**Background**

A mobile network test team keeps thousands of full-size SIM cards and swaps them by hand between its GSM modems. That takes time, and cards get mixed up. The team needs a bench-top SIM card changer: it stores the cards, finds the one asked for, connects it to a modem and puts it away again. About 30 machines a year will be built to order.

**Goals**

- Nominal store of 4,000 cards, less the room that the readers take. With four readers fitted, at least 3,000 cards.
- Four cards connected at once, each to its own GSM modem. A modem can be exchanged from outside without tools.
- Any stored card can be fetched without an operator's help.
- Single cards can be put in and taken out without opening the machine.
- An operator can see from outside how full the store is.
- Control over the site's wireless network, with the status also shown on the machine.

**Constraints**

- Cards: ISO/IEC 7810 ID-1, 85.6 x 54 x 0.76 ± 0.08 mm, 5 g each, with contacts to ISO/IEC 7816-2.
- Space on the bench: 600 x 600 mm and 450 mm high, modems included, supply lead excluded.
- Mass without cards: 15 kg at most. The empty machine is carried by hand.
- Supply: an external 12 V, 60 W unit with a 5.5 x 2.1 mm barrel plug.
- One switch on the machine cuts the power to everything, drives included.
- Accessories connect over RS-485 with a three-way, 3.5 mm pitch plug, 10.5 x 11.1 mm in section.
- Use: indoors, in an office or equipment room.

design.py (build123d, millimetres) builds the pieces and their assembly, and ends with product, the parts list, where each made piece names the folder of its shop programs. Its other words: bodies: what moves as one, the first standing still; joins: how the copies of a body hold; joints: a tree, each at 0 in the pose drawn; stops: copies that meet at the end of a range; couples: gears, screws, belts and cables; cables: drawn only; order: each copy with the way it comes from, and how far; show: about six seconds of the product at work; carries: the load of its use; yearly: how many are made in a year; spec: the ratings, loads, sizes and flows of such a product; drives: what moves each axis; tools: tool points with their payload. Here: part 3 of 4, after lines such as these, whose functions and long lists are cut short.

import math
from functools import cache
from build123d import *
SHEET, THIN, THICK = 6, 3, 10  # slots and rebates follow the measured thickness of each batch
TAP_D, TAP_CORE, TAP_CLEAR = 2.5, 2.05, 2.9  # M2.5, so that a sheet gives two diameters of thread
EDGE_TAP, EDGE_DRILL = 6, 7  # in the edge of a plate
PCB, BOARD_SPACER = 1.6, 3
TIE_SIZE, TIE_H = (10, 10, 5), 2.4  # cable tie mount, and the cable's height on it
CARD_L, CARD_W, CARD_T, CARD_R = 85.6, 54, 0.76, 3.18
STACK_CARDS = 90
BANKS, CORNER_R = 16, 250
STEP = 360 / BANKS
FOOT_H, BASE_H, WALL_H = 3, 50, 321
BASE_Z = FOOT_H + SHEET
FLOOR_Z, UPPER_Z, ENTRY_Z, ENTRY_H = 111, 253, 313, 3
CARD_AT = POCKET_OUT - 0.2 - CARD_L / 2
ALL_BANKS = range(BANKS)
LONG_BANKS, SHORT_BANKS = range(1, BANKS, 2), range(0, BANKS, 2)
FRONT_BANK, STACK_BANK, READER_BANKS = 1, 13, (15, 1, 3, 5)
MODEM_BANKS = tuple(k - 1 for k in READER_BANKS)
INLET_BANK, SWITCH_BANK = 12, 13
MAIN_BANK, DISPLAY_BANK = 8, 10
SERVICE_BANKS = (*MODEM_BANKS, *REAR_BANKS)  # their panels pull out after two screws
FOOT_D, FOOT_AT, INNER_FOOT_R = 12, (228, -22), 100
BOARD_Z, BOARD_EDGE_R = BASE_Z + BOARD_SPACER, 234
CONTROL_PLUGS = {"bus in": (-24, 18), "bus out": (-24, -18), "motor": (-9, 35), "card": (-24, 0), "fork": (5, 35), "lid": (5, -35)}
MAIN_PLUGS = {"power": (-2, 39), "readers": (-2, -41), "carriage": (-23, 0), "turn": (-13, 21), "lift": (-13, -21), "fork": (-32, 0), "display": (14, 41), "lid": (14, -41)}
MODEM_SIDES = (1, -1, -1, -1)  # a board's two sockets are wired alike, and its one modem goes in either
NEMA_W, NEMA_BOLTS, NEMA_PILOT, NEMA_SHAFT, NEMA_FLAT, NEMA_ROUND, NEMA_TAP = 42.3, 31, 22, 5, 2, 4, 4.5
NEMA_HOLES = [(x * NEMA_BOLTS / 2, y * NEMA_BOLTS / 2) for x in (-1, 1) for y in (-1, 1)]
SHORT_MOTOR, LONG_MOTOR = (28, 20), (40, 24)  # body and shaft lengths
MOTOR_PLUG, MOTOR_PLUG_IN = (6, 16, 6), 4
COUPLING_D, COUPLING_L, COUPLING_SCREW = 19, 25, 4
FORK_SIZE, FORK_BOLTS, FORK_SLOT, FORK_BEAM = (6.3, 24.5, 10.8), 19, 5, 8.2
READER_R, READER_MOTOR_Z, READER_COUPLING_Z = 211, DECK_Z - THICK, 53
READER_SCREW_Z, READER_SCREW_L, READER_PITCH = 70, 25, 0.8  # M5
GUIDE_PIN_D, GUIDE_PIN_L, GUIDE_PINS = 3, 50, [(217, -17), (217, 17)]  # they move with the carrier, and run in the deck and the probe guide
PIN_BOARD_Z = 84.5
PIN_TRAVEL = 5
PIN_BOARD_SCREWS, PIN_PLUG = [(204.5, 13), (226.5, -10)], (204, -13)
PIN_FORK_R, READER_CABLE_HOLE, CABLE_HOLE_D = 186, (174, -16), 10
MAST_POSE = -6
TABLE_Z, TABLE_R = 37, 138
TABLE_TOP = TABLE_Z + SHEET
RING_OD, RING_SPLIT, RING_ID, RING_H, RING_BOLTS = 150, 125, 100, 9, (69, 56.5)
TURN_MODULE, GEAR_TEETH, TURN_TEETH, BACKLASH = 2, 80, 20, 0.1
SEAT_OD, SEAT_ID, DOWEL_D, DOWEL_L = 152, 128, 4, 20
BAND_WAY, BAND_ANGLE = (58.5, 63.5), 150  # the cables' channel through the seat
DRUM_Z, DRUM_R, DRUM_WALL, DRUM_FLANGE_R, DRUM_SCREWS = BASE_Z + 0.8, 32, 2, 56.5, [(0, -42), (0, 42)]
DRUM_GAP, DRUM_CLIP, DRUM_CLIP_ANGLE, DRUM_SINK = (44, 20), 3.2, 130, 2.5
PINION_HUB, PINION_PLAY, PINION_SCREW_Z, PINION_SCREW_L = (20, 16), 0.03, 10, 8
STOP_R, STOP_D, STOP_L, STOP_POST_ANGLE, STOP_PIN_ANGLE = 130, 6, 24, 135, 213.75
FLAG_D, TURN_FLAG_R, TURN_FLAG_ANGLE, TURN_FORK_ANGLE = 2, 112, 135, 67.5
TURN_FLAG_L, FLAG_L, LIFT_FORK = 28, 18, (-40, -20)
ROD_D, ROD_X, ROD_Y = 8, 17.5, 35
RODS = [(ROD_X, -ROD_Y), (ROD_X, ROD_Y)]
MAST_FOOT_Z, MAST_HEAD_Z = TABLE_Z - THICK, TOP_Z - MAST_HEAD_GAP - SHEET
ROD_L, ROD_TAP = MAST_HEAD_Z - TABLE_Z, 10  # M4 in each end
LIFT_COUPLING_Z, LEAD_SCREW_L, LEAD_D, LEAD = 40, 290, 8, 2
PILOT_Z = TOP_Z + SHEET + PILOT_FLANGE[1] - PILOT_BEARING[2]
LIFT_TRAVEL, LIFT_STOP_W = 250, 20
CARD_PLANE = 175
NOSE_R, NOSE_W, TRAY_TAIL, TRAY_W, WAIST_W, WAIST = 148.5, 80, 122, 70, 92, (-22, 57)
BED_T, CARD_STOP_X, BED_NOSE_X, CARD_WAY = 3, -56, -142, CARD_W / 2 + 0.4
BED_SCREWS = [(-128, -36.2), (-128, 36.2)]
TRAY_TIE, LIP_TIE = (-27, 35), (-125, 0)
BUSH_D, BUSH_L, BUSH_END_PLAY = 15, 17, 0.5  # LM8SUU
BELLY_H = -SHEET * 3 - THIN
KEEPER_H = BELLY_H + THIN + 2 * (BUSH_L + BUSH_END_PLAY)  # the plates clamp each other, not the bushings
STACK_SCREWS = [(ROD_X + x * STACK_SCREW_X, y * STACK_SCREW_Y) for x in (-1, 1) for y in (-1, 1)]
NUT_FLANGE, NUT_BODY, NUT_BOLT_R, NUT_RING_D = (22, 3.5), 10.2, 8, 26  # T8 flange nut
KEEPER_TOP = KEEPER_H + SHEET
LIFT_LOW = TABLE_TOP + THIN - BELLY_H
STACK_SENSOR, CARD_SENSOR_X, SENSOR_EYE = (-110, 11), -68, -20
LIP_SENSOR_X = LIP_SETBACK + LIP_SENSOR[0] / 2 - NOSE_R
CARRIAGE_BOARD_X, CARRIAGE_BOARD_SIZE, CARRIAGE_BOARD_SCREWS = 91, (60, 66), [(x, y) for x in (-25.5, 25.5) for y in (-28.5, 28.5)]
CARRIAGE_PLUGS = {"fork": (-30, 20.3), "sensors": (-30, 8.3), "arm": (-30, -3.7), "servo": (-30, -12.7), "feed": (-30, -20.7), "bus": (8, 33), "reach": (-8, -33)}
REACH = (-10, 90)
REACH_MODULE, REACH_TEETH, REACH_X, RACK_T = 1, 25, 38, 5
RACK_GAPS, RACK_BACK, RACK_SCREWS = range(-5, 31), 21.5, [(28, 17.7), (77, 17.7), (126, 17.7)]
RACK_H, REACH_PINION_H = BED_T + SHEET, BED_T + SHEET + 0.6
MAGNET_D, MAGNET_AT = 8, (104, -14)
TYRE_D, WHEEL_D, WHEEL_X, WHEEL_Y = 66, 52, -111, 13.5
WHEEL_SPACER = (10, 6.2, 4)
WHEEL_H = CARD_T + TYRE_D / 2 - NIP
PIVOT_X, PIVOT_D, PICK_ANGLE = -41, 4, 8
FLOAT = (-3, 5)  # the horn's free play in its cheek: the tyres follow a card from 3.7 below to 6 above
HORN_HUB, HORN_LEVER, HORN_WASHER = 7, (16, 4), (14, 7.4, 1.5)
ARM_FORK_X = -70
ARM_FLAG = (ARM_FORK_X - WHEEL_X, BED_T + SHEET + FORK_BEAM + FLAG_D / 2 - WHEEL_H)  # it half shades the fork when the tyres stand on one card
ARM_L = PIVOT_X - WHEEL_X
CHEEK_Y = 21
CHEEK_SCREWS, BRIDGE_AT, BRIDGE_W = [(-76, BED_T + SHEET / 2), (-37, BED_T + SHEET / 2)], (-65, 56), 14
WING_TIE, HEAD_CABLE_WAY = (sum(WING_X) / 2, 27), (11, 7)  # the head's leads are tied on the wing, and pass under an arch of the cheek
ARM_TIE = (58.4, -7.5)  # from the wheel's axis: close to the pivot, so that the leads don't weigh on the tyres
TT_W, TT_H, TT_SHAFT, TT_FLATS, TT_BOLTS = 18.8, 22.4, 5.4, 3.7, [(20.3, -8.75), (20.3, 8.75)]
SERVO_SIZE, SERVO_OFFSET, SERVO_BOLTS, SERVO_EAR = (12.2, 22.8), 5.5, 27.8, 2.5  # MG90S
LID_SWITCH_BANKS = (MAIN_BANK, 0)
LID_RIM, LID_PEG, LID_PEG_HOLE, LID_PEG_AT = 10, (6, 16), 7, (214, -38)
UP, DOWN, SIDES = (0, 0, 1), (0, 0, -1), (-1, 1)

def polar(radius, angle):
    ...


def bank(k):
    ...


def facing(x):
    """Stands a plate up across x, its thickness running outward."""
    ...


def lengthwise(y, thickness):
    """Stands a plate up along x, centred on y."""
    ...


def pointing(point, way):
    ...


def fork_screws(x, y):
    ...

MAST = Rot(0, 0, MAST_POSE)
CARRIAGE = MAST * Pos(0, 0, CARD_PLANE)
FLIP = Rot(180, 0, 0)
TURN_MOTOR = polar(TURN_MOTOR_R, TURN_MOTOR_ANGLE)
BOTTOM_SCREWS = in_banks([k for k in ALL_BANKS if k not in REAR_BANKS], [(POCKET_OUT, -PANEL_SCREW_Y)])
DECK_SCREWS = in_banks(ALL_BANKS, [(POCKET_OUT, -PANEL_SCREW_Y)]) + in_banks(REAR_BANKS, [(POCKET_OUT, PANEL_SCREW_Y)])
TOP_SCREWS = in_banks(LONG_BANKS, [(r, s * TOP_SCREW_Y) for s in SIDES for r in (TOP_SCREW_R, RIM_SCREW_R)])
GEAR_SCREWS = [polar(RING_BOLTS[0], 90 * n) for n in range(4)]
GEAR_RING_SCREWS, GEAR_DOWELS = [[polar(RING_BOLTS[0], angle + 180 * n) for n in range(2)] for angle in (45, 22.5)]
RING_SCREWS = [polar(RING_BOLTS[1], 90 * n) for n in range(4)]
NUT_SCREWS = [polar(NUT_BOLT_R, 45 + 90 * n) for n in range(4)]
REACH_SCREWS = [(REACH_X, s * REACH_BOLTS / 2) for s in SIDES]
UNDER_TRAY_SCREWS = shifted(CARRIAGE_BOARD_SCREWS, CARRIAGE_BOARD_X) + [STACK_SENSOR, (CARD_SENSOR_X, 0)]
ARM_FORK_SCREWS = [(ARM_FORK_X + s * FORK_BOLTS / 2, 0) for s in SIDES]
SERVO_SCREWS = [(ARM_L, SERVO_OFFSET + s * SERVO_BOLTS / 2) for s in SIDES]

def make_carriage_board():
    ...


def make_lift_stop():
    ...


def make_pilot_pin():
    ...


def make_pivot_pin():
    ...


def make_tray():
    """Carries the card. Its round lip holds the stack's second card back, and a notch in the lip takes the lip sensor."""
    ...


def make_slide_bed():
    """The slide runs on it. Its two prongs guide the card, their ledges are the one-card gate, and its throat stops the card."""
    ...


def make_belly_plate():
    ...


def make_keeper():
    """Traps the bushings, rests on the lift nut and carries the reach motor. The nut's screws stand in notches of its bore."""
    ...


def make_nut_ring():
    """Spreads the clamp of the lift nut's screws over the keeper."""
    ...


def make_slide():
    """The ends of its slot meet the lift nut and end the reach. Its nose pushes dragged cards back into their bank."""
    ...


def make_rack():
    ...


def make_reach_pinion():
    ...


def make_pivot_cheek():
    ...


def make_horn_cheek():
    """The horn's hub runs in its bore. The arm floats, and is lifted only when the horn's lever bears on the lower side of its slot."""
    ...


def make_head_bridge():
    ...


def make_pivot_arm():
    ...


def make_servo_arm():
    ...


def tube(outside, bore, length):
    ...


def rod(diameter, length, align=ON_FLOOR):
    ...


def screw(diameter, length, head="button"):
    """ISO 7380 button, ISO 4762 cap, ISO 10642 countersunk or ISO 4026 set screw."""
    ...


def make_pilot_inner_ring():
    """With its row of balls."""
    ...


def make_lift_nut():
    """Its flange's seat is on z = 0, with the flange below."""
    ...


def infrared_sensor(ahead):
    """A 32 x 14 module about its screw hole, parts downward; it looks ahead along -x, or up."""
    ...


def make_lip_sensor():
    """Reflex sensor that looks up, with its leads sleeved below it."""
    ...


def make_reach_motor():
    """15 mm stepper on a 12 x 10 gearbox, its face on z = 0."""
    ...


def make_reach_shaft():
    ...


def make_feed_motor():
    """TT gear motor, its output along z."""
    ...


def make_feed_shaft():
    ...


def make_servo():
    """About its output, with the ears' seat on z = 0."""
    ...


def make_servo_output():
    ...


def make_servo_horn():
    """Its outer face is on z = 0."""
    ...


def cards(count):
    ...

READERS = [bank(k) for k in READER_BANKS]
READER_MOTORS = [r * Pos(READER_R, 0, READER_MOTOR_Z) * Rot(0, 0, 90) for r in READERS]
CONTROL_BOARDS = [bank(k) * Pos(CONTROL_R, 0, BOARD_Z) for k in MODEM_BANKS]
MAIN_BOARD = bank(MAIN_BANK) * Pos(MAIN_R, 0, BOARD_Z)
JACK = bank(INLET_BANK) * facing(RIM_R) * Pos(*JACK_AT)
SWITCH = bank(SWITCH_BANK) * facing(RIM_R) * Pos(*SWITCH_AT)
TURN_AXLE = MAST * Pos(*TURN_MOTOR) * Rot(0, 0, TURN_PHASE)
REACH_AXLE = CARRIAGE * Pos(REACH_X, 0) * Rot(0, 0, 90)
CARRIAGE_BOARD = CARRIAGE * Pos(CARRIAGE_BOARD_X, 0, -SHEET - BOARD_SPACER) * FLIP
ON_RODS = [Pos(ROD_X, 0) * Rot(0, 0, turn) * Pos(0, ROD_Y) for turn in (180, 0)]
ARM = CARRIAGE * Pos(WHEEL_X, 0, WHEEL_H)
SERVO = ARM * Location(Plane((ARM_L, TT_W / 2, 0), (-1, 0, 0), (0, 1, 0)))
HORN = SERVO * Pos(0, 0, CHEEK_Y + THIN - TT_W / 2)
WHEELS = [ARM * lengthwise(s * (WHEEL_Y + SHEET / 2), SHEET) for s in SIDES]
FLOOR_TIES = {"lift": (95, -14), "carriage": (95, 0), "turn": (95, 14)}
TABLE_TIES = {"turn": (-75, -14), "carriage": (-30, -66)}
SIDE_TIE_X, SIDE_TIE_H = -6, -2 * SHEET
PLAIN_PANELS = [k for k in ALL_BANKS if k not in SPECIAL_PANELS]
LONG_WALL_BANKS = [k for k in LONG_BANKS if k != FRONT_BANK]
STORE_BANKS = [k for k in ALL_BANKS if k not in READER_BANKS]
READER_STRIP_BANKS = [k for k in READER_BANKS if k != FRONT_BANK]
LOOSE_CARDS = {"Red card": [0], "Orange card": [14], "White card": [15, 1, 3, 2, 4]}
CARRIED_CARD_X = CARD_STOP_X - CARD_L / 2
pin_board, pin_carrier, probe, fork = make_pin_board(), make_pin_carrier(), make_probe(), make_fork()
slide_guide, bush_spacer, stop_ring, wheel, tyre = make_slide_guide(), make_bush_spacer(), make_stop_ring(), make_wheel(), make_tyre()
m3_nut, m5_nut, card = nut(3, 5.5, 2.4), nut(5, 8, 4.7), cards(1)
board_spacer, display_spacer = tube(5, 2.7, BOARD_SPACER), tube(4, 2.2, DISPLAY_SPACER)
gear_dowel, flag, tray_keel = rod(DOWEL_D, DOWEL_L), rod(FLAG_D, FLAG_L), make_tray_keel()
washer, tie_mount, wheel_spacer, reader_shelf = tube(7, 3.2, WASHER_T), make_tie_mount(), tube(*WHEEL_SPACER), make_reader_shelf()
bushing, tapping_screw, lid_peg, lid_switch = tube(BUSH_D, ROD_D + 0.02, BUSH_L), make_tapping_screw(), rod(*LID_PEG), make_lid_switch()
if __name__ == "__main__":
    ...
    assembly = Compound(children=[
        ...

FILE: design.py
        *[MAST * Pos(*p, MAST_HEAD_Z + SHEET) * screw(4, 12) for p in RODS],  # Rod head screw
        MAST * facing(ROD_X - SHEET / 2) * Pos(0, MAST_HEAD_Z) * make_lift_stop(),  # Lift stop-1
        MAST * Pos(0, 0, MAST_HEAD_Z) * make_pilot_pin(),  # Pilot pin-1
        MAST * Pos(0, 0, PILOT_Z) * make_pilot_inner_ring(),  # Pilot inner ring-1

        CARRIAGE * Pos(0, 0, -SHEET) * make_tray(),  # Tray-1
        *[CARRIAGE * lengthwise(s * (NOSE_W - SHEET) / 2, SHEET) * Pos(0, -SHEET) * tray_keel for s in SIDES],  # Tray keel
        CARRIAGE * make_slide_bed(),  # Slide bed-1
        *[CARRIAGE * Pos(*p, BED_T) * screw(TAP_D, 8) for p in BED_SCREWS],  # Bed screw
        *[CARRIAGE * side * Pos(0, 0, BED_T) * slide_guide for side in ON_RODS],  # Slide guide
        *[CARRIAGE * side * Pos(0, 0, -n * SHEET) * bush_spacer for n in (2, 3) for side in ON_RODS],  # Bush spacer
        *[CARRIAGE * Pos(*p, KEEPER_H - BUSH_END_PLAY - n * BUSH_L) * bushing for n in (1, 2) for p in RODS],  # Bushing
        CARRIAGE * Pos(0, 0, BELLY_H) * make_belly_plate(),  # Belly plate-1
        *[CARRIAGE * Pos(*p, BELLY_H) * FLIP * screw(3, 30) for p in STACK_SCREWS],  # Belly screw
        CARRIAGE * Pos(0, 0, KEEPER_H) * make_keeper(),  # Keeper-1
        *[CARRIAGE * Pos(*p, KEEPER_TOP) * screw(3, 12) for p in STACK_SCREWS],  # Keeper screw
        CARRIAGE * Pos(0, 0, KEEPER_H) * make_lift_nut(),  # Lift nut-1
        CARRIAGE * Pos(0, 0, KEEPER_TOP) * make_nut_ring(),  # Nut ring-1
        *[CARRIAGE * Pos(*p, KEEPER_TOP + THIN) * screw(3, 12) for p in NUT_SCREWS],  # Lift nut screw
        CARRIAGE * Pos(REACH_X, 0, KEEPER_H + THIN) * FLIP * make_reach_motor(),  # Reach motor-1
        REACH_AXLE * Pos(0, 0, KEEPER_H + THIN) * FLIP * make_reach_shaft(),  # Reach shaft-1
        *[CARRIAGE * Pos(*p, KEEPER_H) * FLIP * screw(1.6, 5, "cap") for p in REACH_SCREWS],  # Reach motor screw
        REACH_AXLE * Pos(0, 0, REACH_PINION_H) * make_reach_pinion(),  # Reach pinion-1
        CARRIAGE_BOARD * make_carriage_board(),  # Carriage board-1
        CARRIAGE * Pos(*STACK_SENSOR, -SHEET - BOARD_SPACER) * infrared_sensor(True),  # Stack sensor-1
        CARRIAGE * Pos(CARD_SENSOR_X, 0, -SHEET - BOARD_SPACER) * infrared_sensor(False),  # Card sensor-1
        CARRIAGE * Pos(LIP_SENSOR_X, 0, -SHEET) * make_lip_sensor(),  # Lip sensor-1
        *[CARRIAGE * Pos(*p, -SHEET - BOARD_SPACER) * board_spacer for p in UNDER_TRAY_SCREWS],  # Tray spacer
        *[CARRIAGE * Pos(*p, -SHEET - BOARD_SPACER - PCB) * FLIP * screw(TAP_D, 10) for p in UNDER_TRAY_SCREWS],  # Tray screw
        CARRIAGE * Pos(*LIFT_FORK, -SHEET) * FLIP * fork,  # Lift fork-1
        *[CARRIAGE * Pos(*p, -SHEET - 3) * FLIP * screw(TAP_D, 8) for p in fork_screws(*LIFT_FORK)],  # Lift fork screw

        CARRIAGE * Pos(0, 0, BED_T) * make_slide(),  # Slide-1
        CARRIAGE * Pos(0, 0, RACK_H) * make_rack(),  # Rack-1
        *[CARRIAGE * Pos(*p, RACK_H + RACK_T) * screw(TAP_D, 10) for p in RACK_SCREWS],  # Rack screw
        CARRIAGE * Pos(*MAGNET_AT, BED_T + 0.5) * rod(MAGNET_D, 5),  # Magnet-1
        CARRIAGE * Pos(ARM_FORK_X, 0, BED_T + SHEET) * Rot(0, 0, 90) * fork,  # Arm fork-1
        *[CARRIAGE * Pos(*p, BED_T + SHEET + 3) * screw(TAP_D, 8) for p in ARM_FORK_SCREWS],  # Arm fork screw
        CARRIAGE * lengthwise(-CHEEK_Y - THIN / 2, THIN) * make_pivot_cheek(),  # Pivot cheek-1
        CARRIAGE * lengthwise(CHEEK_Y + THIN / 2, THIN) * make_horn_cheek(),  # Horn cheek-1
        CARRIAGE * Pos(BRIDGE_AT[0], 0, BRIDGE_AT[1] - SHEET / 2) * make_head_bridge(),  # Head bridge-1
        *[CARRIAGE * pointing((x, s * (CHEEK_Y + THIN), z), (0, s, 0)) * screw(TAP_D, 8) for s in SIDES for x, z in CHEEK_SCREWS + [BRIDGE_AT]],  # Cheek screw
        HORN * Rot(0, 0, 180) * make_servo_horn(),  # Servo horn-1
        HORN * screw(TAP_D, 5),  # Horn screw-1
        HORN * Pos(0, 0, -THIN - HORN_WASHER[2]) * tube(*HORN_WASHER),  # Horn washer-1
        SERVO * make_servo_output(),  # Servo output-1
        SERVO * make_servo(),  # Servo-1
        *[ARM * pointing((x, TT_W / 2 - SERVO_EAR, z), (0, -1, 0)) * screw(2, 6, "cap") for x, z in SERVO_SCREWS],  # Servo screw
        ARM * lengthwise(-(TT_W + THIN) / 2, THIN) * make_pivot_arm(),  # Pivot arm-1
        ARM * lengthwise((TT_W + THIN) / 2, THIN) * make_servo_arm(),  # Servo arm-1
        ARM * pointing((ARM_L, -TT_W / 2, 0), (0, -1, 0)) * make_pivot_pin(),  # Pivot pin-1
        ARM * pointing((ARM_FLAG[0], -TT_W / 2 - THIN, ARM_FLAG[1]), (0, 1, 0)) * flag,  # Arm flag-1
        ARM * lengthwise(0, 0) * make_feed_motor(),  # Feed motor-1
        *[ARM * pointing((x, -TT_W / 2 - THIN, z), (0, -1, 0)) * screw(3, 25, "countersunk") for x, z in TT_BOLTS],  # Feed motor screw
        ARM * lengthwise(0, 0) * make_feed_shaft(),  # Feed shaft-1
        *[ARM * lengthwise(s * (WHEEL_Y - WHEEL_SPACER[2] / 2), WHEEL_SPACER[2]) * wheel_spacer for s in SIDES],  # Wheel spacer
        *[place * wheel for place in WHEELS],  # Wheel
        *[place * tyre for place in WHEELS],  # Tyre

        *[bank(MAIN_BANK) * Pos(*p, BASE_Z) * tie_mount for p in FLOOR_TIES.values()],  # Floor tie
        *[MAST * Pos(*p, TABLE_TOP) * tie_mount for p in TABLE_TIES.values()],  # Table tie
        CARRIAGE * lengthwise(-WAIST_W / 2, 0) * Pos(SIDE_TIE_X, SIDE_TIE_H) * tie_mount,  # Side tie-1
        *[CARRIAGE * Pos(*p, -SHEET) * Rot(0, 0, turn) * FLIP * tie_mount for p, turn in ((TRAY_TIE, 90), (LIP_TIE, 0))],  # Tray tie
        CARRIAGE * Pos(*WING_TIE, BED_T + SHEET) * Rot(0, 0, 90) * tie_mount,  # Wing tie-1
        ARM * lengthwise(TT_W / 2, 0) * Pos(*ARM_TIE) * Rot(0, 0, 90) * tie_mount,  # Arm tie-1

        CARRIAGE * Pos(CARRIED_CARD_X, 0) * card,  # Carried card-1
        bank(STACK_BANK) * Pos(CARD_AT, 0, FLOOR_Z) * cards(STACK_CARDS),  # Card stack-1
        *[bank(k) * Pos(CARD_AT, 0, FLOOR_Z) * card for k in LOOSE_CARDS["Red card"]],  # Red card
        *[bank(k) * Pos(CARD_AT, 0, FLOOR_Z) * card for k in LOOSE_CARDS["Orange card"]],  # Orange card
        *[bank(k) * Pos(CARD_AT, 0, FLOOR_Z) * card for k in LOOSE_CARDS["White card"]],  # White card
    ])


# The product

def each(name, count, first=1):
    return [f"{name}-{first + n}" for n in range(count)]


def nth(name, index, count):
    """The copies of the index-th set, where each set has that many."""
    return each(name, count, index * count + 1)


def at(place, *point):
    return [round(v, 3) for v in (place * Pos(*point)).position]


def way(place, *direction):
    return [round(v, 6) for v in (place * Pos(*direction)).position - place.position]


def put(copies, direction=UP, travel=40):
    return {"put": [copies] if isinstance(copies, str) else copies, "from": list(direction), "travel": travel}


def made(name, material="acrylic", finish="clear", **more):
    return {name: {"folder": name.lower().replace(" ", "_"), "material": material, "finish": finish, **more}}


def bought(names, what, **more):
    return {name: {"bought": what, **more} for name in names.split(", ")}


def screws(names, size):
    return bought(names, size, finish="zinc steel")


def thread(d, pitch, start, end, male=False):
    return {"male": male, "d": d, "pitch": pitch, "from": list(start), "to": list(end)}


def bank_pieces(k):
    """A bank's two walls, its outer strip and its floor."""
    walls = nth("Short wall", SHORT_BANKS.index(k), 2) if k in SHORT_BANKS else each("Front wall", 2) if k == FRONT_BANK else nth("Long wall", LONG_WALL_BANKS.index(k), 2)
    if k in STORE_BANKS:
        return walls, f"Outer strip-{STORE_BANKS.index(k) + 1}", f"Bank floor-{STORE_BANKS.index(k) + 1}"
    return walls, "Front panel-1" if k == FRONT_BANK else f"Reader strip-{READER_STRIP_BANKS.index(k) + 1}", f"Reader bed-{READER_BANKS.index(k) + 1}"


def panel_of(k):
    if k in MODEM_BANKS:
        return f"Modem panel-{MODEM_BANKS.index(k) + 1}"
    named = {INLET_BANK: "Inlet", SWITCH_BANK: "Switch", DISPLAY_BANK: "Display", MAIN_BANK: "Port"}
    return f"{named[k]} panel-1" if k in named else f"Base panel-{PLAIN_PANELS.index(k) + 1}"


def bank_steps(k):
    (left, right), strip, floor = bank_pieces(k)
    out, across = way(bank(k), 1, 0, 0), way(bank(k), 0, 1, 0)
    n = READER_BANKS.index(k) + 1 if k in READER_BANKS else 0
    plates = [floor] + [f"Probe guide-{n}", f"Reader cover-{n}", f"Reader shelf-{n}"] * bool(n) + ["Entry shelf-1"] * (k == FRONT_BANK)
    steps = [{"put": [left]}, *[put(plate, across, 20) for plate in plates], put(right, across, 20), put(strip, out, 20)]
    if n:
        steps.append(put(nth("Strip screw", n - 1, 3), out, 15))
    steps += [put(name, way(bank(k), -1, 0, 0), CARD_L) for name, place in CARD_BANKS.items() if place == k]
    if k in LONG_BANKS:
        nuts = nth("Wall nut", LONG_BANKS.index(k), 6)
        steps += [put(nuts[:3], way(bank(k), 0, -1, 0), 12), put(nuts[3:], across, 12)]
    return [{"group": f"bank {k}", "steps": steps}, put(f"@bank {k}", UP, WALL_H + 20)]

def panel_steps(k):
    out, inward = way(bank(k), 1, 0, 0), way(bank(k), -1, 0, 0)
    fittings = {INLET_BANK: [put("Power jack-1", out, 20), put("Jack nut-1", inward, 12)],
                SWITCH_BANK: [put(["Power switch-1", "Rocker-1"], out, 35)],
                DISPLAY_BANK: [put(each("Display spacer", 4), inward, 10), put("Display-1", inward, 15), put(each("Display screw", 4), inward, 20)]}
    return [{"group": f"panel {k}", "steps": [{"put": [panel_of(k)]}, put(nth("Panel nut", k, 2), out, 12), *fittings.get(k, [])]}, put(f"@panel {k}", out if k in SERVICE_BANKS else UP, 70)]


def board_steps(n):
    return [{"group": f"control {n + 1}", "steps": [{"put": [f"Control board-{n + 1}"]}, put(nth("Modem socket", n, 2), UP, 15)]},
            put(f"@control {n + 1}", UP, 70)]


def reader_drive_steps(n):
    out, k = way(READERS[n], 1, 0, 0), n + 1
    return [{"group": f"reader drive {k}", "steps": [{"put": [f"Reader motor-{k}", f"Reader rotor-{k}"]}, put(f"Reader coupling-{k}", UP, 25), put(f"Reader spindle-{k}", UP, 20),
                                                     put(nth("Reader set screw", n, 2), out, 12), put(f"Motor spacer-{k}", UP, 55)]},
            put(f"@reader drive {k}", DOWN, 50)]


def carrier_steps(n):
    k = n + 1
    return [{"group": f"carrier {k}", "steps": [{"put": [f"Pin carrier-{k}"]}, put(f"Reader nut-{k}", DOWN, 25), put(f"Pin board-{k}", DOWN, 25),
                                                put(nth("Pin board screw", n, 2), DOWN, 25), put(nth("Probe", n, 6), UP, 30), put(nth("Guide pin", n, 2), DOWN, 30)]},
            put(f"@carrier {k}", UP, 45)]


def modem_steps(n):
    out, k = way(bank(MODEM_BANKS[n]), 1, 0, 0), n + 1
    return [{"group": f"modem {k}", "steps": [{"put": [f"Modem board-{k}"]}, put(f"Modem plug-{k}", [-v for v in out], 15), put(f"Antenna-{k}", out, 15)]}, put(f"@modem {k}", out, 20)]


ON_READERS = range(len(READERS))
CARD_BANKS = {"Card stack-1": STACK_BANK, **{f"{name}-{n + 1}": k for name, banks in LOOSE_CARDS.items() for n, k in enumerate(banks)}}
NOSE, TAIL, NEAR, FAR = way(MAST, -1, 0, 0), way(MAST, 1, 0, 0), way(MAST, 0, -1, 0), way(MAST, 0, 1, 0)
LIFT = (LIFT_LOW - CARD_PLANE, LIFT_LOW + LIFT_TRAVEL - CARD_PLANE)
STOP_GAP = 2 * math.degrees(math.asin(STOP_D / 2 / STOP_R))
TURN = (round(STOP_POST_ANGLE - STOP_PIN_ANGLE - MAST_POSE + STOP_GAP, 2), round(STOP_POST_ANGLE - STOP_PIN_ANGLE - MAST_POSE + 360 - STOP_GAP, 2))
NEMA_THREADS = [thread(3, 0.5, (*p, 0), (*p, -NEMA_TAP)) for p in NEMA_HOLES]


def turn_to(k):
    """The turn that faces bank k."""
    return (STEP * k + 90 - MAST_POSE - TURN[0]) % 360 + TURN[0]


def coupling_threads(bore):
    return [thread(4, 0.7, (COUPLING_D / 2, 0, z), (r, 0, z)) for r, z in ((NEMA_FLAT, COUPLING_SCREW), (bore / 2, COUPLING_L - COUPLING_SCREW))]


pieces = {}
for name in ("Bottom plate, Deck, Top plate, Lid, Base panel, Modem panel, Inlet panel, Switch panel, Display panel, Port panel, Deck rib, Short wall, Long wall, Front wall, "
             "Outer strip, Reader strip, Front panel, Bank floor, Reader shelf, Reader bed, Reader cover, Probe guide, Motor spacer, Gear seat, Fixed gear, Turntable, Mast foot, Mast head, "
             "Lift stop, Stop ring, Tray, Tray keel, Bush spacer, Belly plate, Keeper, Slide, Pivot cheek, Horn cheek, Head bridge").split(", "):
    pieces |= made(name)
pieces["Entry shelf"] = pieces["Bank floor"]
for group in (
    made("Pivot arm", "aluminium 6061-T6", "aluminium"), made("Servo arm", "aluminium 6061-T6", "aluminium"), made("Nut ring", "aluminium 6061-T6", "aluminium"),
    made("Wheel", "acetal (POM)", "#d9bd6e plastic"), made("Slide bed", "acetal (POM)", "white plastic"), made("Slide guide", "acetal (POM)", "white plastic"),
    made("Turn pinion", "acetal (POM)", "white plastic"), made("Reach pinion", "acetal (POM)", "white plastic"), made("Rack", "acetal (POM)", "black plastic"),
    made("Pin carrier", "PA12", "black plastic"), made("Cable drum", "PA12", "white plastic"), made("Tyre", "rubber NR", "black rubber"),
    made("Pilot pin", "stainless steel 303", "stainless steel"), made("Pivot pin", "stainless steel 303", "stainless steel"),
    made("Main board", "FR4", "#1f6b3a plastic"), made("Control board", "FR4", "#1f6b3a plastic"), made("Modem board", "FR4", "white plastic"),
    made("Pin board", "FR4", "black plastic"), made("Carriage board", "FR4", "black plastic"),
    # Screws that go into metal on the mast, and all set screws, have a nylon locking patch, since liquid lockers craze acrylic
    screws("Bottom screw, Deck screw, Wall screw, Top screw, Foot screw, Drum screw, Keeper screw, Lift nut screw", "ISO7380 M3x12"),
    screws("Turn motor screw, Lift motor screw", "ISO7380 M3x10"), screws("Board screw, Tray screw, Rack screw", "ISO7380 M2.5x10"),
    screws("Strip screw, Pin fork screw, Turn fork screw, Lift fork screw, Arm fork screw, Bed screw, Cheek screw", "ISO7380 M2.5x8"),
    screws("Reader motor washer, Turn motor washer, Lift motor washer, Top washer", "ISO7089 M3"), screws("Rod foot screw", "ISO7380 M4x16"),
    screws("Horn screw", "ISO7380 M2.5x5"), screws("Reader motor screw", "ISO7380 M3x20"), screws("Belly screw", "ISO7380 M3x30"),
    screws("Gear screw", "ISO7380 M4x30"), screws("Ring screw, Gear ring screw, Rod head screw", "ISO7380 M4x12"), screws("Display screw", "ISO4762 M2x12"),
    screws("Reach motor screw", "ISO4762 M1.6x5"), screws("Servo screw", "ISO4762 M2x6"), screws("Feed motor screw", "ISO10642 M3x25"),
    bought("Reader set screw, Lift set screw", "ISO4026 M4x5"), bought("Pinion set screw", f"ISO4026 M4x{PINION_SCREW_L}"),
    bought("Pin board screw", "TAPPING 2.2x6.5"), bought("Panel nut, Wall nut", "ISO4032 M3"), bought("Reader nut", "ISO4032 M5", material="brass C360", finish="brass"),
    bought("Reader spindle", f"ROD M5x{READER_SCREW_L}"), bought("Guide pin", f"ISO2338 {GUIDE_PIN_D}x{GUIDE_PIN_L}"), bought("Stop post, Stop pin", f"ISO2338 {STOP_D}x{STOP_L}"),
    bought("Turn flag", f"ISO2338 {FLAG_D}x{TURN_FLAG_L}"), bought("Lift flag, Arm flag", f"ISO2338 {FLAG_D}x{FLAG_L}"), bought("Gear dowel", f"ISO2338 {DOWEL_D}x{DOWEL_L}"),
    bought("Foot", f"FOOT {FOOT_D}x{FOOT_H}"), bought("Magnet", f"MAGNET {MAGNET_D}x5"),
    bought("Pilot outer ring", "flanged ball bearing F626, 6 x 19 x 6", material="bearing steel 100Cr6", finish="steel", grams=6),
    bought("Pilot inner ring", "flanged ball bearing F626, 6 x 19 x 6", material="bearing steel 100Cr6", finish="steel", grams=3),
    bought("Power jack", "JACK 5.5x2.1"),
    bought("Jack nut", "panel nut M8x1, 11 across flats", material="brass C360", finish="steel", grams=0.9, threads=[thread(8, 1, (0, 0, 0), (0, 0, 2))]),
    bought("Floor tie, Table tie, Side tie, Tray tie, Wing tie, Arm tie", "self-adhesive cable tie mount 10 x 10, with tie", material="PA6", finish="white plastic", grams=0.3),
    bought("Lid peg", f"ISO2338 {LID_PEG[0]}x{LID_PEG[1]}"),
    bought("Lid switch", "subminiature microswitch with hinge lever and gold contacts, 30 V 0.1 A, 0.5 N", finish="black plastic", grams=2),
    bought("Wheel spacer, Lid spacer", "nylon spacer 6.2 x 10 x 4", material="PA6", finish="white plastic", grams=0.2),
    bought("Board spacer, Tray spacer", "nylon spacer 2.7 x 5 x 3", material="PA6", finish="white plastic", grams=0.1),
    bought("Display spacer", "nylon spacer 2.2 x 4 x 6", material="PA6", finish="white plastic", grams=0.1),
    bought("Horn washer", "nylon washer 7.4 x 14 x 1.5", material="PA6", finish="white plastic", grams=0.2),
    bought("Reader motor, Lift motor", "stepper motor NEMA 17 17HS2408, 12 V 0.6 A, 0.12 N m", finish="aluminium", grams=120, threads=NEMA_THREADS),
    bought("Reader rotor, Lift rotor", "stepper motor NEMA 17 17HS2408, 12 V 0.6 A, 0.12 N m", finish="steel", grams=30),
    bought("Turn motor", "stepper motor NEMA 17 17HS4401, 12 V 1.5 A, 0.4 N m", finish="aluminium", grams=220, threads=NEMA_THREADS),
    bought("Turn rotor", "stepper motor NEMA 17 17HS4401, 12 V 1.5 A, 0.4 N m", finish="steel", grams=60),
    bought("Reach motor", "geared stepper motor GM12-15BY 50:1, 5 V 0.25 A, 0.05 N m", finish="steel", grams=13, threads=[thread(1.6, 0.35, (0, y, 0), (0, y, -2.5)) for _, y in REACH_SCREWS]),
    bought("Reach shaft", "geared stepper motor GM12-15BY 50:1, 5 V 0.25 A, 0.05 N m", finish="steel", grams=1),
    bought("Feed motor", "TT gear motor 48:1 with double shaft, 3 to 6 V 0.2 A, 0.08 N m at 6 V", finish="#e8c233 plastic", grams=28),
    bought("Feed shaft", "TT gear motor 48:1 with double shaft, 3 to 6 V 0.2 A, 0.08 N m at 6 V", finish="white plastic", grams=2),
    bought("Servo", "micro servo MG90S, 5 V 0.7 A, 0.18 N m", finish="black plastic", grams=12),
    bought("Servo output", "micro servo MG90S, 5 V 0.7 A, 0.18 N m", finish="brass", grams=1.4, threads=[thread(TAP_D, 0.45, (0, 0, 13.5), (0, 0, 13.5 - EDGE_TAP))]),
    bought("Servo horn", "splined single horn, 4.8 mm, 20 teeth", material="PA6", finish="black plastic", grams=0.3),
    bought("Reader coupling", "beam coupling 5 to 5, 19 x 25", material="aluminium 6061-T6", finish="aluminium", grams=14, threads=coupling_threads(5)),
    bought("Lift coupling", "beam coupling 5 to 8, 19 x 25", material="aluminium 6061-T6", finish="aluminium", grams=13, threads=coupling_threads(LEAD_D)),
    bought("Outer ring", "turntable ball bearing, aluminium ring 150 x 100", material="aluminium 6061-T6", finish="aluminium", grams=125, threads=[thread(4, 0.7, (*p, 0), (*p, RING_H)) for p in GEAR_SCREWS + GEAR_RING_SCREWS]),
    bought("Inner ring", "turntable ball bearing, aluminium ring 150 x 100", material="aluminium 6061-T6", finish="aluminium", grams=115, threads=[thread(4, 0.7, (*p, RING_H), (*p, 0)) for p in RING_SCREWS]),
    bought("Guide rod", f"hardened and ground linear shaft {ROD_D} x {ROD_L}, blackened, ends tapped M4", material="hardened shaft steel", finish="blackened steel", grams=132,
           threads=[thread(4, 0.7, (0, 0, 0), (0, 0, ROD_TAP)), thread(4, 0.7, (0, 0, ROD_L), (0, 0, ROD_L - ROD_TAP))]),
    bought("Bushing", "linear ball bushing LM8SUU 8 x 15 x 17", material="bearing steel 100Cr6", finish="steel", grams=10),
    bought("Lead screw", f"trapezoidal screw Tr8x{LEAD} x {LEAD_SCREW_L}, blackened", material="steel C45", finish="blackened steel", grams=90, threads=[thread(LEAD_D, LEAD, (0, 0, 0), (0, 0, LEAD_SCREW_L), True)]),
    bought("Lift nut", f"flange nut Tr8x{LEAD}", material="brass C360", finish="brass", grams=12,
           threads=[thread(LEAD_D, LEAD, (0, 0, 1.5), (0, 0, -13.5))] + [thread(3, 0.5, (*p, 0), (*p, -NUT_FLANGE[1])) for p in NUT_SCREWS]),
    bought("Pin fork, Turn fork, Lift fork, Arm fork", "slotted optical switch with leads, 5 mm slot, 1 mm aperture, holes 19 apart, 5 V 20 mA", finish="black plastic", grams=1),
    bought("Stack sensor", "infrared distance sensor module FC-51, 5 V 20 mA", finish="#1c2436 plastic", grams=3),
    bought("Card sensor", "infrared reflex sensor module TCRT5000, 5 V 20 mA", finish="#1c2436 plastic", grams=3),
    bought("Lip sensor", "infrared reflex sensor QRD1114 with leads, 5 V 20 mA", finish="black plastic", grams=0.5),
    bought("Probe", "gold-plated spring probe P160, 1.36 x 24.5, 1 N", material="brass C360", finish="gold", grams=0.1),
    bought("Modem socket", "angled box header 2 x 7, 2.54 mm, 3 A", finish="black plastic", grams=2),
    bought("Modem plug", "keyed board socket 2 x 7, 2.54 mm, 3 A", finish="black plastic", grams=1.5),
    bought("Antenna", "moulded helical GSM antenna", finish="black plastic", grams=4),
    bought("Display", "LCD module 0802 with I2C adapter, 3.3 V 30 mA", finish="#3f7a34 plastic", grams=22),
    bought("Power plug", "barrel plug 5.5 x 2.1 of the 12 V 5 A supply", finish="black plastic", grams=8),
    bought("Power switch", "lit rocker switch KCD4, 12 V 16 A", finish="black plastic", grams=12),
    bought("Rocker", "lit rocker switch KCD4, 12 V 16 A", finish="#c8281a plastic", grams=3),
    bought("Carried card, Red card", "ID-1 SIM card", material="PVC", finish="#e8564c plastic", grams=5, prop=True),
    bought("Orange card", "ID-1 SIM card", material="PVC", finish="#f0ae62 plastic", grams=5, prop=True),
    bought("White card", "ID-1 SIM card", material="PVC", finish="white plastic", grams=5, prop=True),
    bought("Card stack", f"stack of {STACK_CARDS} ID-1 SIM cards", material="PVC", finish="#d9b4b4 plastic", grams=5 * STACK_CARDS, prop=True),
):
    pieces |= group

bodies = {
    "frame": ["Bottom plate-1"],
    "mast": ["Inner ring-1", "Turntable-1", "Mast foot-1", *each("Ring screw", 4), *each("Foot screw", 3), *each("Guide rod", 2), *each("Rod foot screw", 2), *each("Stop ring", 2),
             "Stop pin-1", "Turn flag-1", "Lift flag-1", "Turn motor-1", *each("Turn motor screw", 4), "Lift motor-1", *each("Lift motor screw", 4),
             "Mast head-1", *each("Rod head screw", 2), *each("Turn motor washer", 4), *each("Lift motor washer", 4), *each("Table tie", 2), "Cable drum-1", *each("Drum screw", 2), "Lift stop-1", "Pilot pin-1", "Pilot inner ring-1"],
    "turn rotor": ["Turn rotor-1", "Turn pinion-1", "Pinion set screw-1"],
    "lift rotor": ["Lift rotor-1", "Lift coupling-1", *each("Lift set screw", 2), "Lead screw-1"],
    "carriage": ["Tray-1", *each("Tray keel", 2), "Slide bed-1", *each("Bed screw", 2), *each("Slide guide", 2), *each("Bush spacer", 4), *each("Bushing", 4), "Belly plate-1", *each("Belly screw", 4),
                 "Keeper-1", *each("Keeper screw", 4), "Lift nut-1", "Nut ring-1", *each("Lift nut screw", 4), "Reach motor-1", *each("Reach motor screw", 2), "Carriage board-1",
                 "Stack sensor-1", "Card sensor-1", "Lip sensor-1", *each("Tray spacer", 6), *each("Tray screw", 6), "Lift fork-1", *each("Lift fork screw", 2), "Side tie-1", *each("Tray tie", 2)],
    "reach rotor": ["Reach shaft-1", "Reach pinion-1"],
    "slide": ["Slide-1", "Rack-1", *each("Rack screw", 3), "Magnet-1", "Pivot cheek-1", "Horn cheek-1", "Head bridge-1", *each("Cheek screw", 6), "Arm fork-1", *each("Arm fork screw", 2), "Wing tie-1"],
    "horn": ["Servo horn-1", "Servo output-1", "Horn screw-1"],
    "arm": ["Servo-1", *each("Servo screw", 2), "Pivot arm-1", "Servo arm-1", "Pivot pin-1", "Arm flag-1", "Horn washer-1", "Feed motor-1", *each("Feed motor screw", 2), "Arm tie-1"],
    "wheels": ["Feed shaft-1", *each("Wheel spacer", 2), *each("Wheel", 2), *each("Tyre", 2)],
    "card": ["Carried card-1"],
    "rocker": ["Rocker-1"],
    **{f"pins {n + 1}": [f"Pin carrier-{n + 1}", f"Pin board-{n + 1}", f"Reader nut-{n + 1}", *nth("Probe", n, 6), *nth("Pin board screw", n, 2), *nth("Guide pin", n, 2)] for n in ON_READERS},
    **{f"pin rotor {n + 1}": [f"Reader rotor-{n + 1}", f"Reader coupling-{n + 1}", f"Reader spindle-{n + 1}", *nth("Reader set screw", n, 2)] for n in ON_READERS},
}

joins = [
    *[[foot, "Bottom plate-1", "glue"] for foot in each("Foot", 12)],
    *[[piece, wall, "glue"] for k in ALL_BANKS for piece in bank_pieces(k)[1:] for wall in bank_pieces(k)[0]],
    *[["Entry shelf-1", wall, "glue"] for wall in each("Front wall", 2)],
    *[[f"Reader shelf-{n + 1}", wall, "glue"] for n, k in enumerate(READER_BANKS) for wall in bank_pieces(k)[0]],
    *[[tie, "Bottom plate-1", "glue"] for tie in each("Floor tie", 3)], *[[tie, "Turntable-1", "glue"] for tie in each("Table tie", 2)],
    ["Side tie-1", "Bush spacer-1", "glue"], ["Side tie-1", "Bush spacer-3", "glue"], ["Wing tie-1", "Slide-1", "glue"], ["Arm tie-1", "Servo arm-1", "glue"],
    ["Lift stop-1", "Mast head-1", "glue"], *[[ring, "Turntable-1", "glue"] for ring in each("Stop ring", 2)],
    *[[pin, f"Pin carrier-{n + 1}", "glue"] for n in ON_READERS for pin in nth("Guide pin", n, 2)],
    *[[piece, "Tray-1", "glue"] for piece in (*each("Tray keel", 2), *each("Tray tie", 2), "Lip sensor-1")],
    *[[pin, "Turntable-1", "glue"] for pin in ("Turn flag-1", "Lift flag-1", "Stop pin-1")],
    *[[pin, "Bottom plate-1", "glue"] for pin in ("Stop post-1", *each("Gear dowel", 2))], ["Pilot pin-1", "Mast head-1", "glue"], ["Pilot outer ring-1", "Top plate-1", "glue"],
    ["Pivot pin-1", "Pivot arm-1", "glue"], ["Arm flag-1", "Pivot arm-1", "glue"],
    ["Servo horn-1", "Servo output-1", "press"],  # a spline
    ["Reach pinion-1", "Reach shaft-1", "press"], ["Magnet-1", "Slide-1", "glue"],
    *[[f"Wheel-{n}", other, "press"] for n in (1, 2) for other in ("Feed shaft-1", f"Tyre-{n}")],
    ["Power switch-1", "Switch panel-1", "snap"],
    *[[piece, "Lid-1", "glue"] for piece in (*each("Lid spacer", 8), *each("Lid peg", 4))],
    *[[spacer, "Top plate-1", "rests"] for spacer in each("Lid spacer", 8)],  # the lid lies there by its weight
    *[[f"Lid switch-{n + 1}", bank_pieces(k)[0][0], "glue"] for n, k in enumerate(LID_SWITCH_BANKS)],  # should one come off, it opens and the drives stop
    ["Power plug-1", "Power jack-1", "press"],  # held by its contact spring
    *[[probe, f"Pin board-{n + 1}", "solder"] for n in ON_READERS for probe in nth("Probe", n, 6)],
    *[[socket, f"Control board-{n + 1}", "solder"] for n in ON_READERS for socket in nth("Modem socket", n, 2)],
    *[[f"{part}-{n + 1}", f"Modem board-{n + 1}", "solder"] for n in ON_READERS for part in ("Modem plug", "Antenna")],
    *[[f"Modem plug-{n + 1}", nth("Modem socket", n, 2)[SIDES.index(MODEM_SIDES[n])], "press"] for n in ON_READERS],  # plugged in, and held by its contacts
    *[[name, bank_pieces(k)[2], "rests"] for name, k in CARD_BANKS.items()],
]

CARD_IN_BANK = CARD_AT + CARRIED_CARD_X
joints = [
    {"name": "turn", "type": "hinge", "on": "frame", "moves": "mast", "at": [0, 0, TABLE_Z], "axis": UP, "range": TURN},
    {"name": "lift", "type": "slide", "on": "mast", "moves": "carriage", "at": [0, 0, CARD_PLANE], "axis": UP, "range": LIFT},
    {"name": "reach", "type": "slide", "on": "carriage", "moves": "slide", "at": at(CARRIAGE, 0, 0, BED_T + SHEET / 2), "axis": NOSE, "range": REACH, "after": {"turn": turn_to(INLET_BANK)}},
    # The arm rests on the card by its weight; the servo takes up the horn's free play before it lifts
    {"name": "float", "type": "hinge", "on": "slide", "moves": "horn", "at": at(HORN, 0, 0, -THIN / 2), "axis": FAR, "range": FLOAT, "holds_by": "load", "after": {"pick": -FLOAT[0]}},
    {"name": "pick", "type": "hinge", "on": "horn", "moves": "arm", "at": at(ARM, ARM_L, 0, 0), "axis": FAR, "range": [0, PICK_ANGLE - FLOAT[0]], "after": {"float": FLOAT[0]}},
    {"name": "feed", "type": "hinge", "on": "arm", "moves": "wheels", "at": at(ARM, 0, 0, 0), "axis": FAR},
    # The card lies loose on the tray; the tyres move it, by the reach and the feed together, and leave it in a bank
    {"name": "card", "type": "slide", "on": "carriage", "moves": "card", "at": at(CARRIAGE, CARRIED_CARD_X, 0, 0), "axis": NOSE, "range": [0, CARD_IN_BANK], "comes_out": True,
     "holds_by": ["Tyre-1", "Carried card-1"], "after": {"turn": turn_to(INLET_BANK)}},
    {"name": "turn rotor", "type": "hinge", "on": "mast", "moves": "turn rotor", "at": at(MAST, *TURN_MOTOR, TABLE_TOP), "axis": UP},
    {"name": "lift rotor", "type": "hinge", "on": "mast", "moves": "lift rotor", "at": [0, 0, TABLE_Z], "axis": UP},
    {"name": "reach rotor", "type": "hinge", "on": "carriage", "moves": "reach rotor", "at": at(CARRIAGE, REACH_X, 0, KEEPER_H + THIN), "axis": UP},
    *[{"name": f"pins {n + 1}", "type": "slide", "on": "frame", "moves": f"pins {n + 1}", "at": at(r, GUIDE_PINS[0][0], 0, PIN_BOARD_Z + PCB), "axis": UP, "range": [0, PIN_TRAVEL]} for n, r in enumerate(READERS)],
    *[{"name": f"pin rotor {n + 1}", "type": "hinge", "on": "frame", "moves": f"pin rotor {n + 1}", "at": at(m, 0, 0, 0), "axis": UP} for n, m in enumerate(READER_MOTORS)],
    {"name": "power", "type": "hinge", "on": "frame", "moves": "rocker", "at": at(SWITCH, 0, 0, 0), "axis": way(SWITCH, 1, 0, 0), "range": [0, 20], "holds_by": ["Rocker-1", "Power switch-1"]},
]

stops = [
    *[{"joint": "turn", "at": end, "between": ["Stop pin-1", "Stop post-1"]} for end in TURN],
    {"joint": "lift", "at": LIFT[0], "between": ["Belly plate-1", "Stop ring-1"]}, {"joint": "lift", "at": LIFT[1], "between": ["Keeper-1", "Lift stop-1"]},
    *[{"joint": "reach", "at": end, "between": ["Slide-1", "Lift nut-1"]} for end in REACH],
    *[{"joint": "float", "at": end, "between": ["Servo horn-1", "Horn cheek-1"]} for end in FLOAT],
    {"joint": "card", "at": 0, "between": ["Carried card-1", "Slide bed-1"]},
    *[{"joint": f"pins {n + 1}", "at": end, "between": [f"Pin carrier-{n + 1}", other]} for n in ON_READERS for end, other in ((0, "Deck-1"), (PIN_TRAVEL, f"Probe guide-{n + 1}"))],
]

couples = [
    {"follows": "turn rotor", "drive": "turn", "ratio": GEAR_TEETH / TURN_TEETH, "between": ["Turn pinion-1", "Fixed gear-1"], "planet": True},
    {"follows": "lift rotor", "drive": "lift", "ratio": -360 / LEAD, "between": ["Lead screw-1", "Lift nut-1"]},
    {"follows": "reach rotor", "drive": "reach", "ratio": 360 / (math.pi * REACH_MODULE * REACH_TEETH), "between": ["Reach pinion-1", "Rack-1"]},
    *[{"follows": f"pin rotor {n + 1}", "drive": f"pins {n + 1}", "ratio": -360 / READER_PITCH, "between": [f"Reader spindle-{n + 1}", f"Reader nut-{n + 1}"]} for n in ON_READERS],
]

drives = [
    {"joint": "turn", "by": ["Turn motor-1", "Turn rotor-1"], "rated": 0.7, "peak": 1.0, "speed": 90},
    {"joint": "lift", "by": ["Lift motor-1", "Lift rotor-1"], "rated": 50, "peak": 100, "speed": 25},
    {"joint": "reach", "by": ["Reach motor-1", "Reach shaft-1"], "rated": 3, "peak": 4, "speed": 50},
    {"joint": "pick", "by": ["Servo output-1", "Servo-1"], "rated": 0.1, "peak": 0.18, "speed": 300},
    {"joint": "feed", "by": ["Feed motor-1", "Feed shaft-1"], "rated": 0.03, "peak": 0.06, "speed": 300},
    *[{"joint": f"pins {n + 1}", "by": [f"Reader motor-{n + 1}", f"Reader rotor-{n + 1}"], "rated": 8, "peak": 60, "speed": 4} for n in ON_READERS],
]

arm_steps = [
    {"put": ["Servo arm-1"]}, put("Arm tie-1", NEAR, 10), put(["Servo-1", "Servo output-1"], NEAR, 30), put(each("Servo screw", 2), NEAR, 25), put(["Feed motor-1", "Feed shaft-1"], NEAR, 25),
    {"group": "pivot arm", "steps": [{"put": ["Pivot arm-1"]}, put(["Pivot pin-1", "Arm flag-1"], NEAR, 25)]}, put("@pivot arm", NEAR, 25), put(each("Feed motor screw", 2), NEAR, 30),
    put("Horn washer-1", FAR, 10), put("Servo horn-1", FAR, 10), put("Horn screw-1", FAR, 10),
    put("Wheel spacer-1", NEAR, 15), put("Wheel spacer-2", FAR, 15),
    *[step for n, side in ((1, NEAR), (2, FAR)) for step in ({"group": f"wheel {n}", "steps": [{"put": [f"Wheel-{n}"]}, put(f"Tyre-{n}", side, 15)]}, put(f"@wheel {n}", side, 15))],
]
slide_steps = [
    {"put": ["Slide-1"]}, put("Magnet-1", UP, 12), put("Rack-1", UP, 15), put(each("Rack screw", 3), UP, 15), put("Arm fork-1", UP, 15), put(each("Arm fork screw", 2), UP, 15),
    put("Wing tie-1", UP, 10), put("Horn cheek-1", FAR, 15), put(each("Cheek screw", 2, 4), FAR, 15), put("Head bridge-1", NEAR, 15), put("Cheek screw-6", FAR, 15),
    {"group": "arm", "steps": arm_steps}, put("@arm", NEAR, 60), put("Pivot cheek-1", NEAR, 15), put(each("Cheek screw", 3), NEAR, 15),
]
keeper_steps = [
    {"put": ["Keeper-1"]}, put(["Reach motor-1", "Reach shaft-1"], UP, 15), put(each("Reach motor screw", 2), DOWN, 15), put("Reach pinion-1", DOWN, 15),
    put("Lift nut-1", DOWN, 15), put("Nut ring-1", UP, 15), put(each("Lift nut screw", 4), UP, 15),
]
# On the bench the belly and keeper screws are only run in, so that each guide and spacer can still shift on them.
# They are tightened on the rods with the carriage at the bottom, and the rods' head screws with it at the top; slackening them aligns it anew.
carriage_steps = [
    {"put": ["Tray-1"]}, put("Lip sensor-1", NOSE, 10), put(each("Tray tie", 2), DOWN, 10), put(each("Tray keel", 2), DOWN, 25),
    put("Slide bed-1", UP, 15), put(each("Bed screw", 2), UP, 15), put("Carried card-1", NOSE, 100), {"group": "slide", "steps": slide_steps}, put("@slide", UP, 20),
    put(each("Slide guide", 2), UP, 25), put(each("Bushing", 2), UP, 25), put(each("Bushing", 2, 3), DOWN, 25), put(each("Bush spacer", 2), DOWN, 20), put(each("Bush spacer", 2, 3), DOWN, 20),
    put("Belly plate-1", DOWN, 15), put(each("Belly screw", 4), DOWN, 35), {"group": "keeper", "steps": keeper_steps}, put("@keeper", UP, 25), put(each("Keeper screw", 4), UP, 15),
    put(each("Tray spacer", 6), DOWN, 15), put(["Carriage board-1", "Stack sensor-1", "Card sensor-1"], DOWN, 20), put(each("Tray screw", 6), DOWN, 20),
    put("Lift fork-1", DOWN, 20), put(each("Lift fork screw", 2), DOWN, 20), put("Side tie-1", NEAR, 10),
]
mast_steps = [
    {"put": ["Turntable-1"]}, put(["Stop pin-1", "Turn flag-1", "Lift flag-1"], UP, 35), put("Mast foot-1", DOWN, 15), put(each("Foot screw", 3), UP, 20),
    put(each("Guide rod", 2), UP, 25), put(each("Rod foot screw", 2), DOWN, 25), put(each("Table tie", 2), UP, 10),
    {"group": "lift drive", "steps": [{"put": ["Lift motor-1", "Lift rotor-1"]}, put("Lift coupling-1", UP, 25), put("Lead screw-1", UP, 20), put(each("Lift set screw", 2), TAIL, 12)]},
    put("@lift drive", DOWN, 330), put(each("Lift motor washer", 4), UP, 15), put(each("Lift motor screw", 4), UP, 15),
    put(["Inner ring-1", "Outer ring-1"], DOWN, 35), put(each("Ring screw", 4), UP, 20), put("Fixed gear-1", DOWN, 25), put(each("Gear ring screw", 2), DOWN, 25),
    put("Cable drum-1", DOWN, 25), put(each("Drum screw", 2), DOWN, 25),
    put(["Turn motor-1", "Turn rotor-1"], UP, 30), put(each("Turn motor washer", 4), DOWN, 20), put(each("Turn motor screw", 4), DOWN, 20), put("Turn pinion-1", DOWN, 25), put("Pinion set screw-1", way(TURN_AXLE, 1, 0, 0), 10),
    put(each("Stop ring", 2), UP, ROD_L), {"group": "carriage", "steps": carriage_steps}, put("@carriage", UP, 250),
    {"group": "mast head", "steps": [{"put": ["Mast head-1"]}, put("Pilot pin-1", UP, 15), put("Lift stop-1", DOWN, 15)]},
    put("@mast head", UP, 55), put(each("Rod head screw", 2), UP, 20),
]
deck_steps = [
    {"put": ["Deck-1"]}, *[step for n in ON_READERS for step in reader_drive_steps(n)], put(each("Reader motor washer", 16), UP, 15), put(each("Reader motor screw", 16), UP, 25),
    put(each("Pin fork", 4), UP, 15), put(each("Pin fork screw", 8), UP, 15), *[step for n in ON_READERS for step in carrier_steps(n)],
]
order = [
    {"put": ["Bottom plate-1"]}, put(each("Foot", 12), DOWN, 10), put(["Stop post-1", *each("Gear dowel", 2)], UP, 15), put("Turn fork-1", UP, 15), put(each("Turn fork screw", 2), UP, 15),
    *[step for k in ALL_BANKS if k not in SERVICE_BANKS for step in panel_steps(k)], put(each("Deck rib", 8), UP, 70), put(each("Floor tie", 3), UP, 60),
    put(each("Board spacer", 20), UP, 60), *[step for n in ON_READERS for step in board_steps(n)], put("Main board-1", UP, 60), put(each("Board screw", 20), UP, 60),
    put("Gear seat-1", UP, 60), {"group": "mast", "steps": mast_steps}, put("@mast", UP, 70), put(each("Gear screw", 4), DOWN, 35),
    {"group": "deck", "steps": deck_steps}, put("@deck", UP, 390),
    *[step for k in SERVICE_BANKS for step in panel_steps(k)], put(each("Bottom screw", len(BOTTOM_SCREWS)), DOWN, 20), put(each("Deck screw", len(DECK_SCREWS)), UP, 20),
    *[step for k in LONG_BANKS for step in bank_steps(k)], put(each("Wall screw", 16), DOWN, 75), *[step for k in SHORT_BANKS for step in bank_steps(k)],
    put(each("Lid switch", 2), UP, 20),
    {"group": "top", "steps": [{"put": ["Top plate-1"]}, put(["Pilot outer ring-1", "Pilot inner ring-1"], UP, 15)]}, put("@top", UP, 20), put(each("Top washer", len(TOP_SCREWS)), UP, 20), put(each("Top screw", len(TOP_SCREWS)), UP, 20),
    {"group": "lid", "steps": [{"put": ["Lid-1"]}, put(each("Lid spacer", 8), DOWN, 10), put(each("Lid peg", 4), UP, 20)]}, put("@lid", UP, 30),
    *[step for n in ON_READERS for step in modem_steps(n)], put("Power plug-1", way(JACK, 0, 0, 1), 20),
]


def cable(cores, diameter, finish, *stretches):
    """Each stretch is a body, a frame and the corners of the cable's way in it. Corners are rounded to a little over three diameters, or to the radius that follows them."""
    corners = [(body, (place * Pos(*p)).position) for body, place, points, *_ in stretches for p in points]
    radii = [max([3.1 * diameter, *radius]) for _, _, points, *radius in stretches for _ in points]
    heads = [(b - a).normalized() for (_, a), (_, b) in zip(corners, corners[1:])]
    through = [(*corners[0], heads[0])]
    for (body, corner), radius, before, after in zip(corners[1:], radii[1:], heads, heads[1:]):
        lead = radius * math.tan(math.radians(before.get_angle(after)) / 2)
        through += [(body, corner - before * lead, before), (body, corner + after * lead, after)] if lead > 0.01 else [(body, corner, after)]
    through.append((*corners[-1], heads[-1]))
    return {"cores": cores, "d": diameter, "finish": finish, "through": [[body, [round(v, 2) for v in point], [round(v, 4) for v in head]] for body, point, head in through]}


def leaving(board, plug, z):
    """From an upright plug on a board in the base, straight up to z."""
    return "frame", board, [(*plug, PCB + PLUG_H), (*plug, z - BOARD_Z)]


def arriving(board, plug, z):
    body, place, points = leaving(board, plug, z)
    return body, place, points[::-1]


def clock_spring(name, z):
    """From the main board along the bottom plate, through the seat's channel, three times round the drum and into its clip."""
    floor, side, channel = BASE_Z + TIE_H, FLOOR_TIES[name][1], sum(BAND_WAY) / 2
    turns = [(*polar(channel - 0.55 * n, BAND_ANGLE + 30 * n), z) for n in range(34)]
    return [leaving(MAIN_BOARD, MAIN_PLUGS[name], 33), ("frame", bank(MAIN_BANK), [(146, side, 33), (146, side, floor), (86, side, floor)]),
            ("frame", Rot(0, 0, BAND_ANGLE), [(channel, -54, z)]), ("frame", Pos(), turns[:17]), ("mast", Pos(), turns[17:]),
            ("mast", MAST * Rot(0, 0, DRUM_CLIP_ANGLE), [(DRUM_R + DRUM_CLIP / 2, y, z) for y in (-23, 17.5)])]


def under_tray(plug, lane, aside=0):
    """From the carriage board's front edge through the tunnel between the bush spacers."""
    x, y, _ = at(Pos(CARRIAGE_BOARD_X, 0) * FLIP, *CARRIAGE_PLUGS[plug], 0)
    return "carriage", CARRIAGE, [(x, y + aside, WIRE_H), (x - 8, y + aside, WIRE_H), (20, lane, WIRE_H), (-12, lane, WIRE_H)]


def reader_cables(n):
    r, board, plug_z = READERS[n], CONTROL_BOARDS[n], READER_MOTOR_Z - SHORT_MOTOR[0] + MOTOR_PLUG_IN
    x, y = READER_CABLE_HOLE
    return [
        cable(4, 2.5, "#24345c plastic", ("frame", r, [(READER_R, MOTOR_PLUG_R, plug_z), (READER_R, 40, plug_z), (226, 40, 14), (226, -24, 14), (222, -42, 42)]), arriving(board, CONTROL_PLUGS["motor"], 42)),
        cable(6, 1, "#5a2a22 plastic", (f"pins {n + 1}", r, [(*PIN_PLUG, PIN_BOARD_Z - 2.9), (*PIN_PLUG, 72)]), ("frame", r, [(192, -22, 73), (x, y - 2, 84), (x, y - 2, 45)]), arriving(board, CONTROL_PLUGS["card"], 45)),
        cable(3, 1.5, "#d8b13a plastic", ("frame", r, [(PIN_FORK_R - FORK_SIZE[0] / 2, -4, 73), (x - 1, -4, 73), (x - 1, y + 2, 73), (x - 1, y + 2, 50)]), arriving(board, CONTROL_PLUGS["fork"], 50)),
    ]


def bus_cable(start, plug, k, n):
    """From a board in bank k, inside the ribs, to reader n's control board."""
    rounds = [("frame", bank(j), [(BUS_R, 0, BUS_Z)]) for j in range(k - 1, k - (k - MODEM_BANKS[n]) % BANKS, -1)]
    return cable(6, 3.5, "black rubber", leaving(start, plug, BUS_Z), ("frame", bank(k), [(BUS_R, plug[1], BUS_Z)]), *rounds,
                 ("frame", bank(MODEM_BANKS[n]), [(BUS_R, CONTROL_PLUGS["bus in"][1], BUS_Z)]), arriving(CONTROL_BOARDS[n], CONTROL_PLUGS["bus in"], BUS_Z))


def supply_wires(finish, s):
    """One pole: jack to switch, and switch to the main board."""
    x, y = MAIN_PLUGS["power"]
    return [cable(1, 2, finish, ("frame", JACK, [(-2 * s, 0, -13), (-2 * s, 0, -45 - 5 * s)]), ("frame", SWITCH, [(5.5 * s, 5.5, -44 - 5 * s), (5.5 * s, 5.5, -27)])),
            cable(1, 2, finish, ("frame", SWITCH, [(5.5 * s, -5.5, -27), (5.5 * s, -5.5, -44 - 5 * s)]),
                  *[("frame", bank(k), [(200 - 4 * s, 0, 33)]) for k in range(INLET_BANK, MAIN_BANK, -1)], arriving(MAIN_BOARD, (x - 2 * s, y), 36))]


def head_cable(plug, cores, diameter, lane, side, *end):
    """From the tray's tie in a free hoop, which the reach opens, to the tie on the slide's wing. The three leads lie in the ties as a triangle."""
    aside, above = side * LEAD_PITCH / 2, TIE_H + (-0.6 if side else 0.6)
    start, low, far = TRAY_TIE[0] + aside, -SHEET - above, HOOP_Y + side * LEAD_PITCH
    x, h = WING_TIE[0] - aside, BED_T + SHEET + above
    return cable(cores, diameter, "white plastic", under_tray(plug, lane), ("carriage", CARRIAGE, [(start, lane, low)]), ("carriage", CARRIAGE, [(start, far, low), (x, far, h)], HOOP_R + aside),
                 ("slide", CARRIAGE, [(x, WING_TIE[1] + TIE_SIZE[1] / 2, h), (x, CHEEK_Y, h)]), *end)


def up_the_arm(side, *end):
    """From the cheek's arch up through the arm's tie, and over to a motor."""
    x, y = WHEEL_X + ARM_TIE[0] - side * LEAD_PITCH / 2, TT_W / 2 - TIE_H + 0.6
    return "arm", CARRIAGE, [(x, y, BED_T + SHEET + TIE_H - 0.6), *[(*p, WHEEL_H + 6) for p in ((x, y), *end)]]
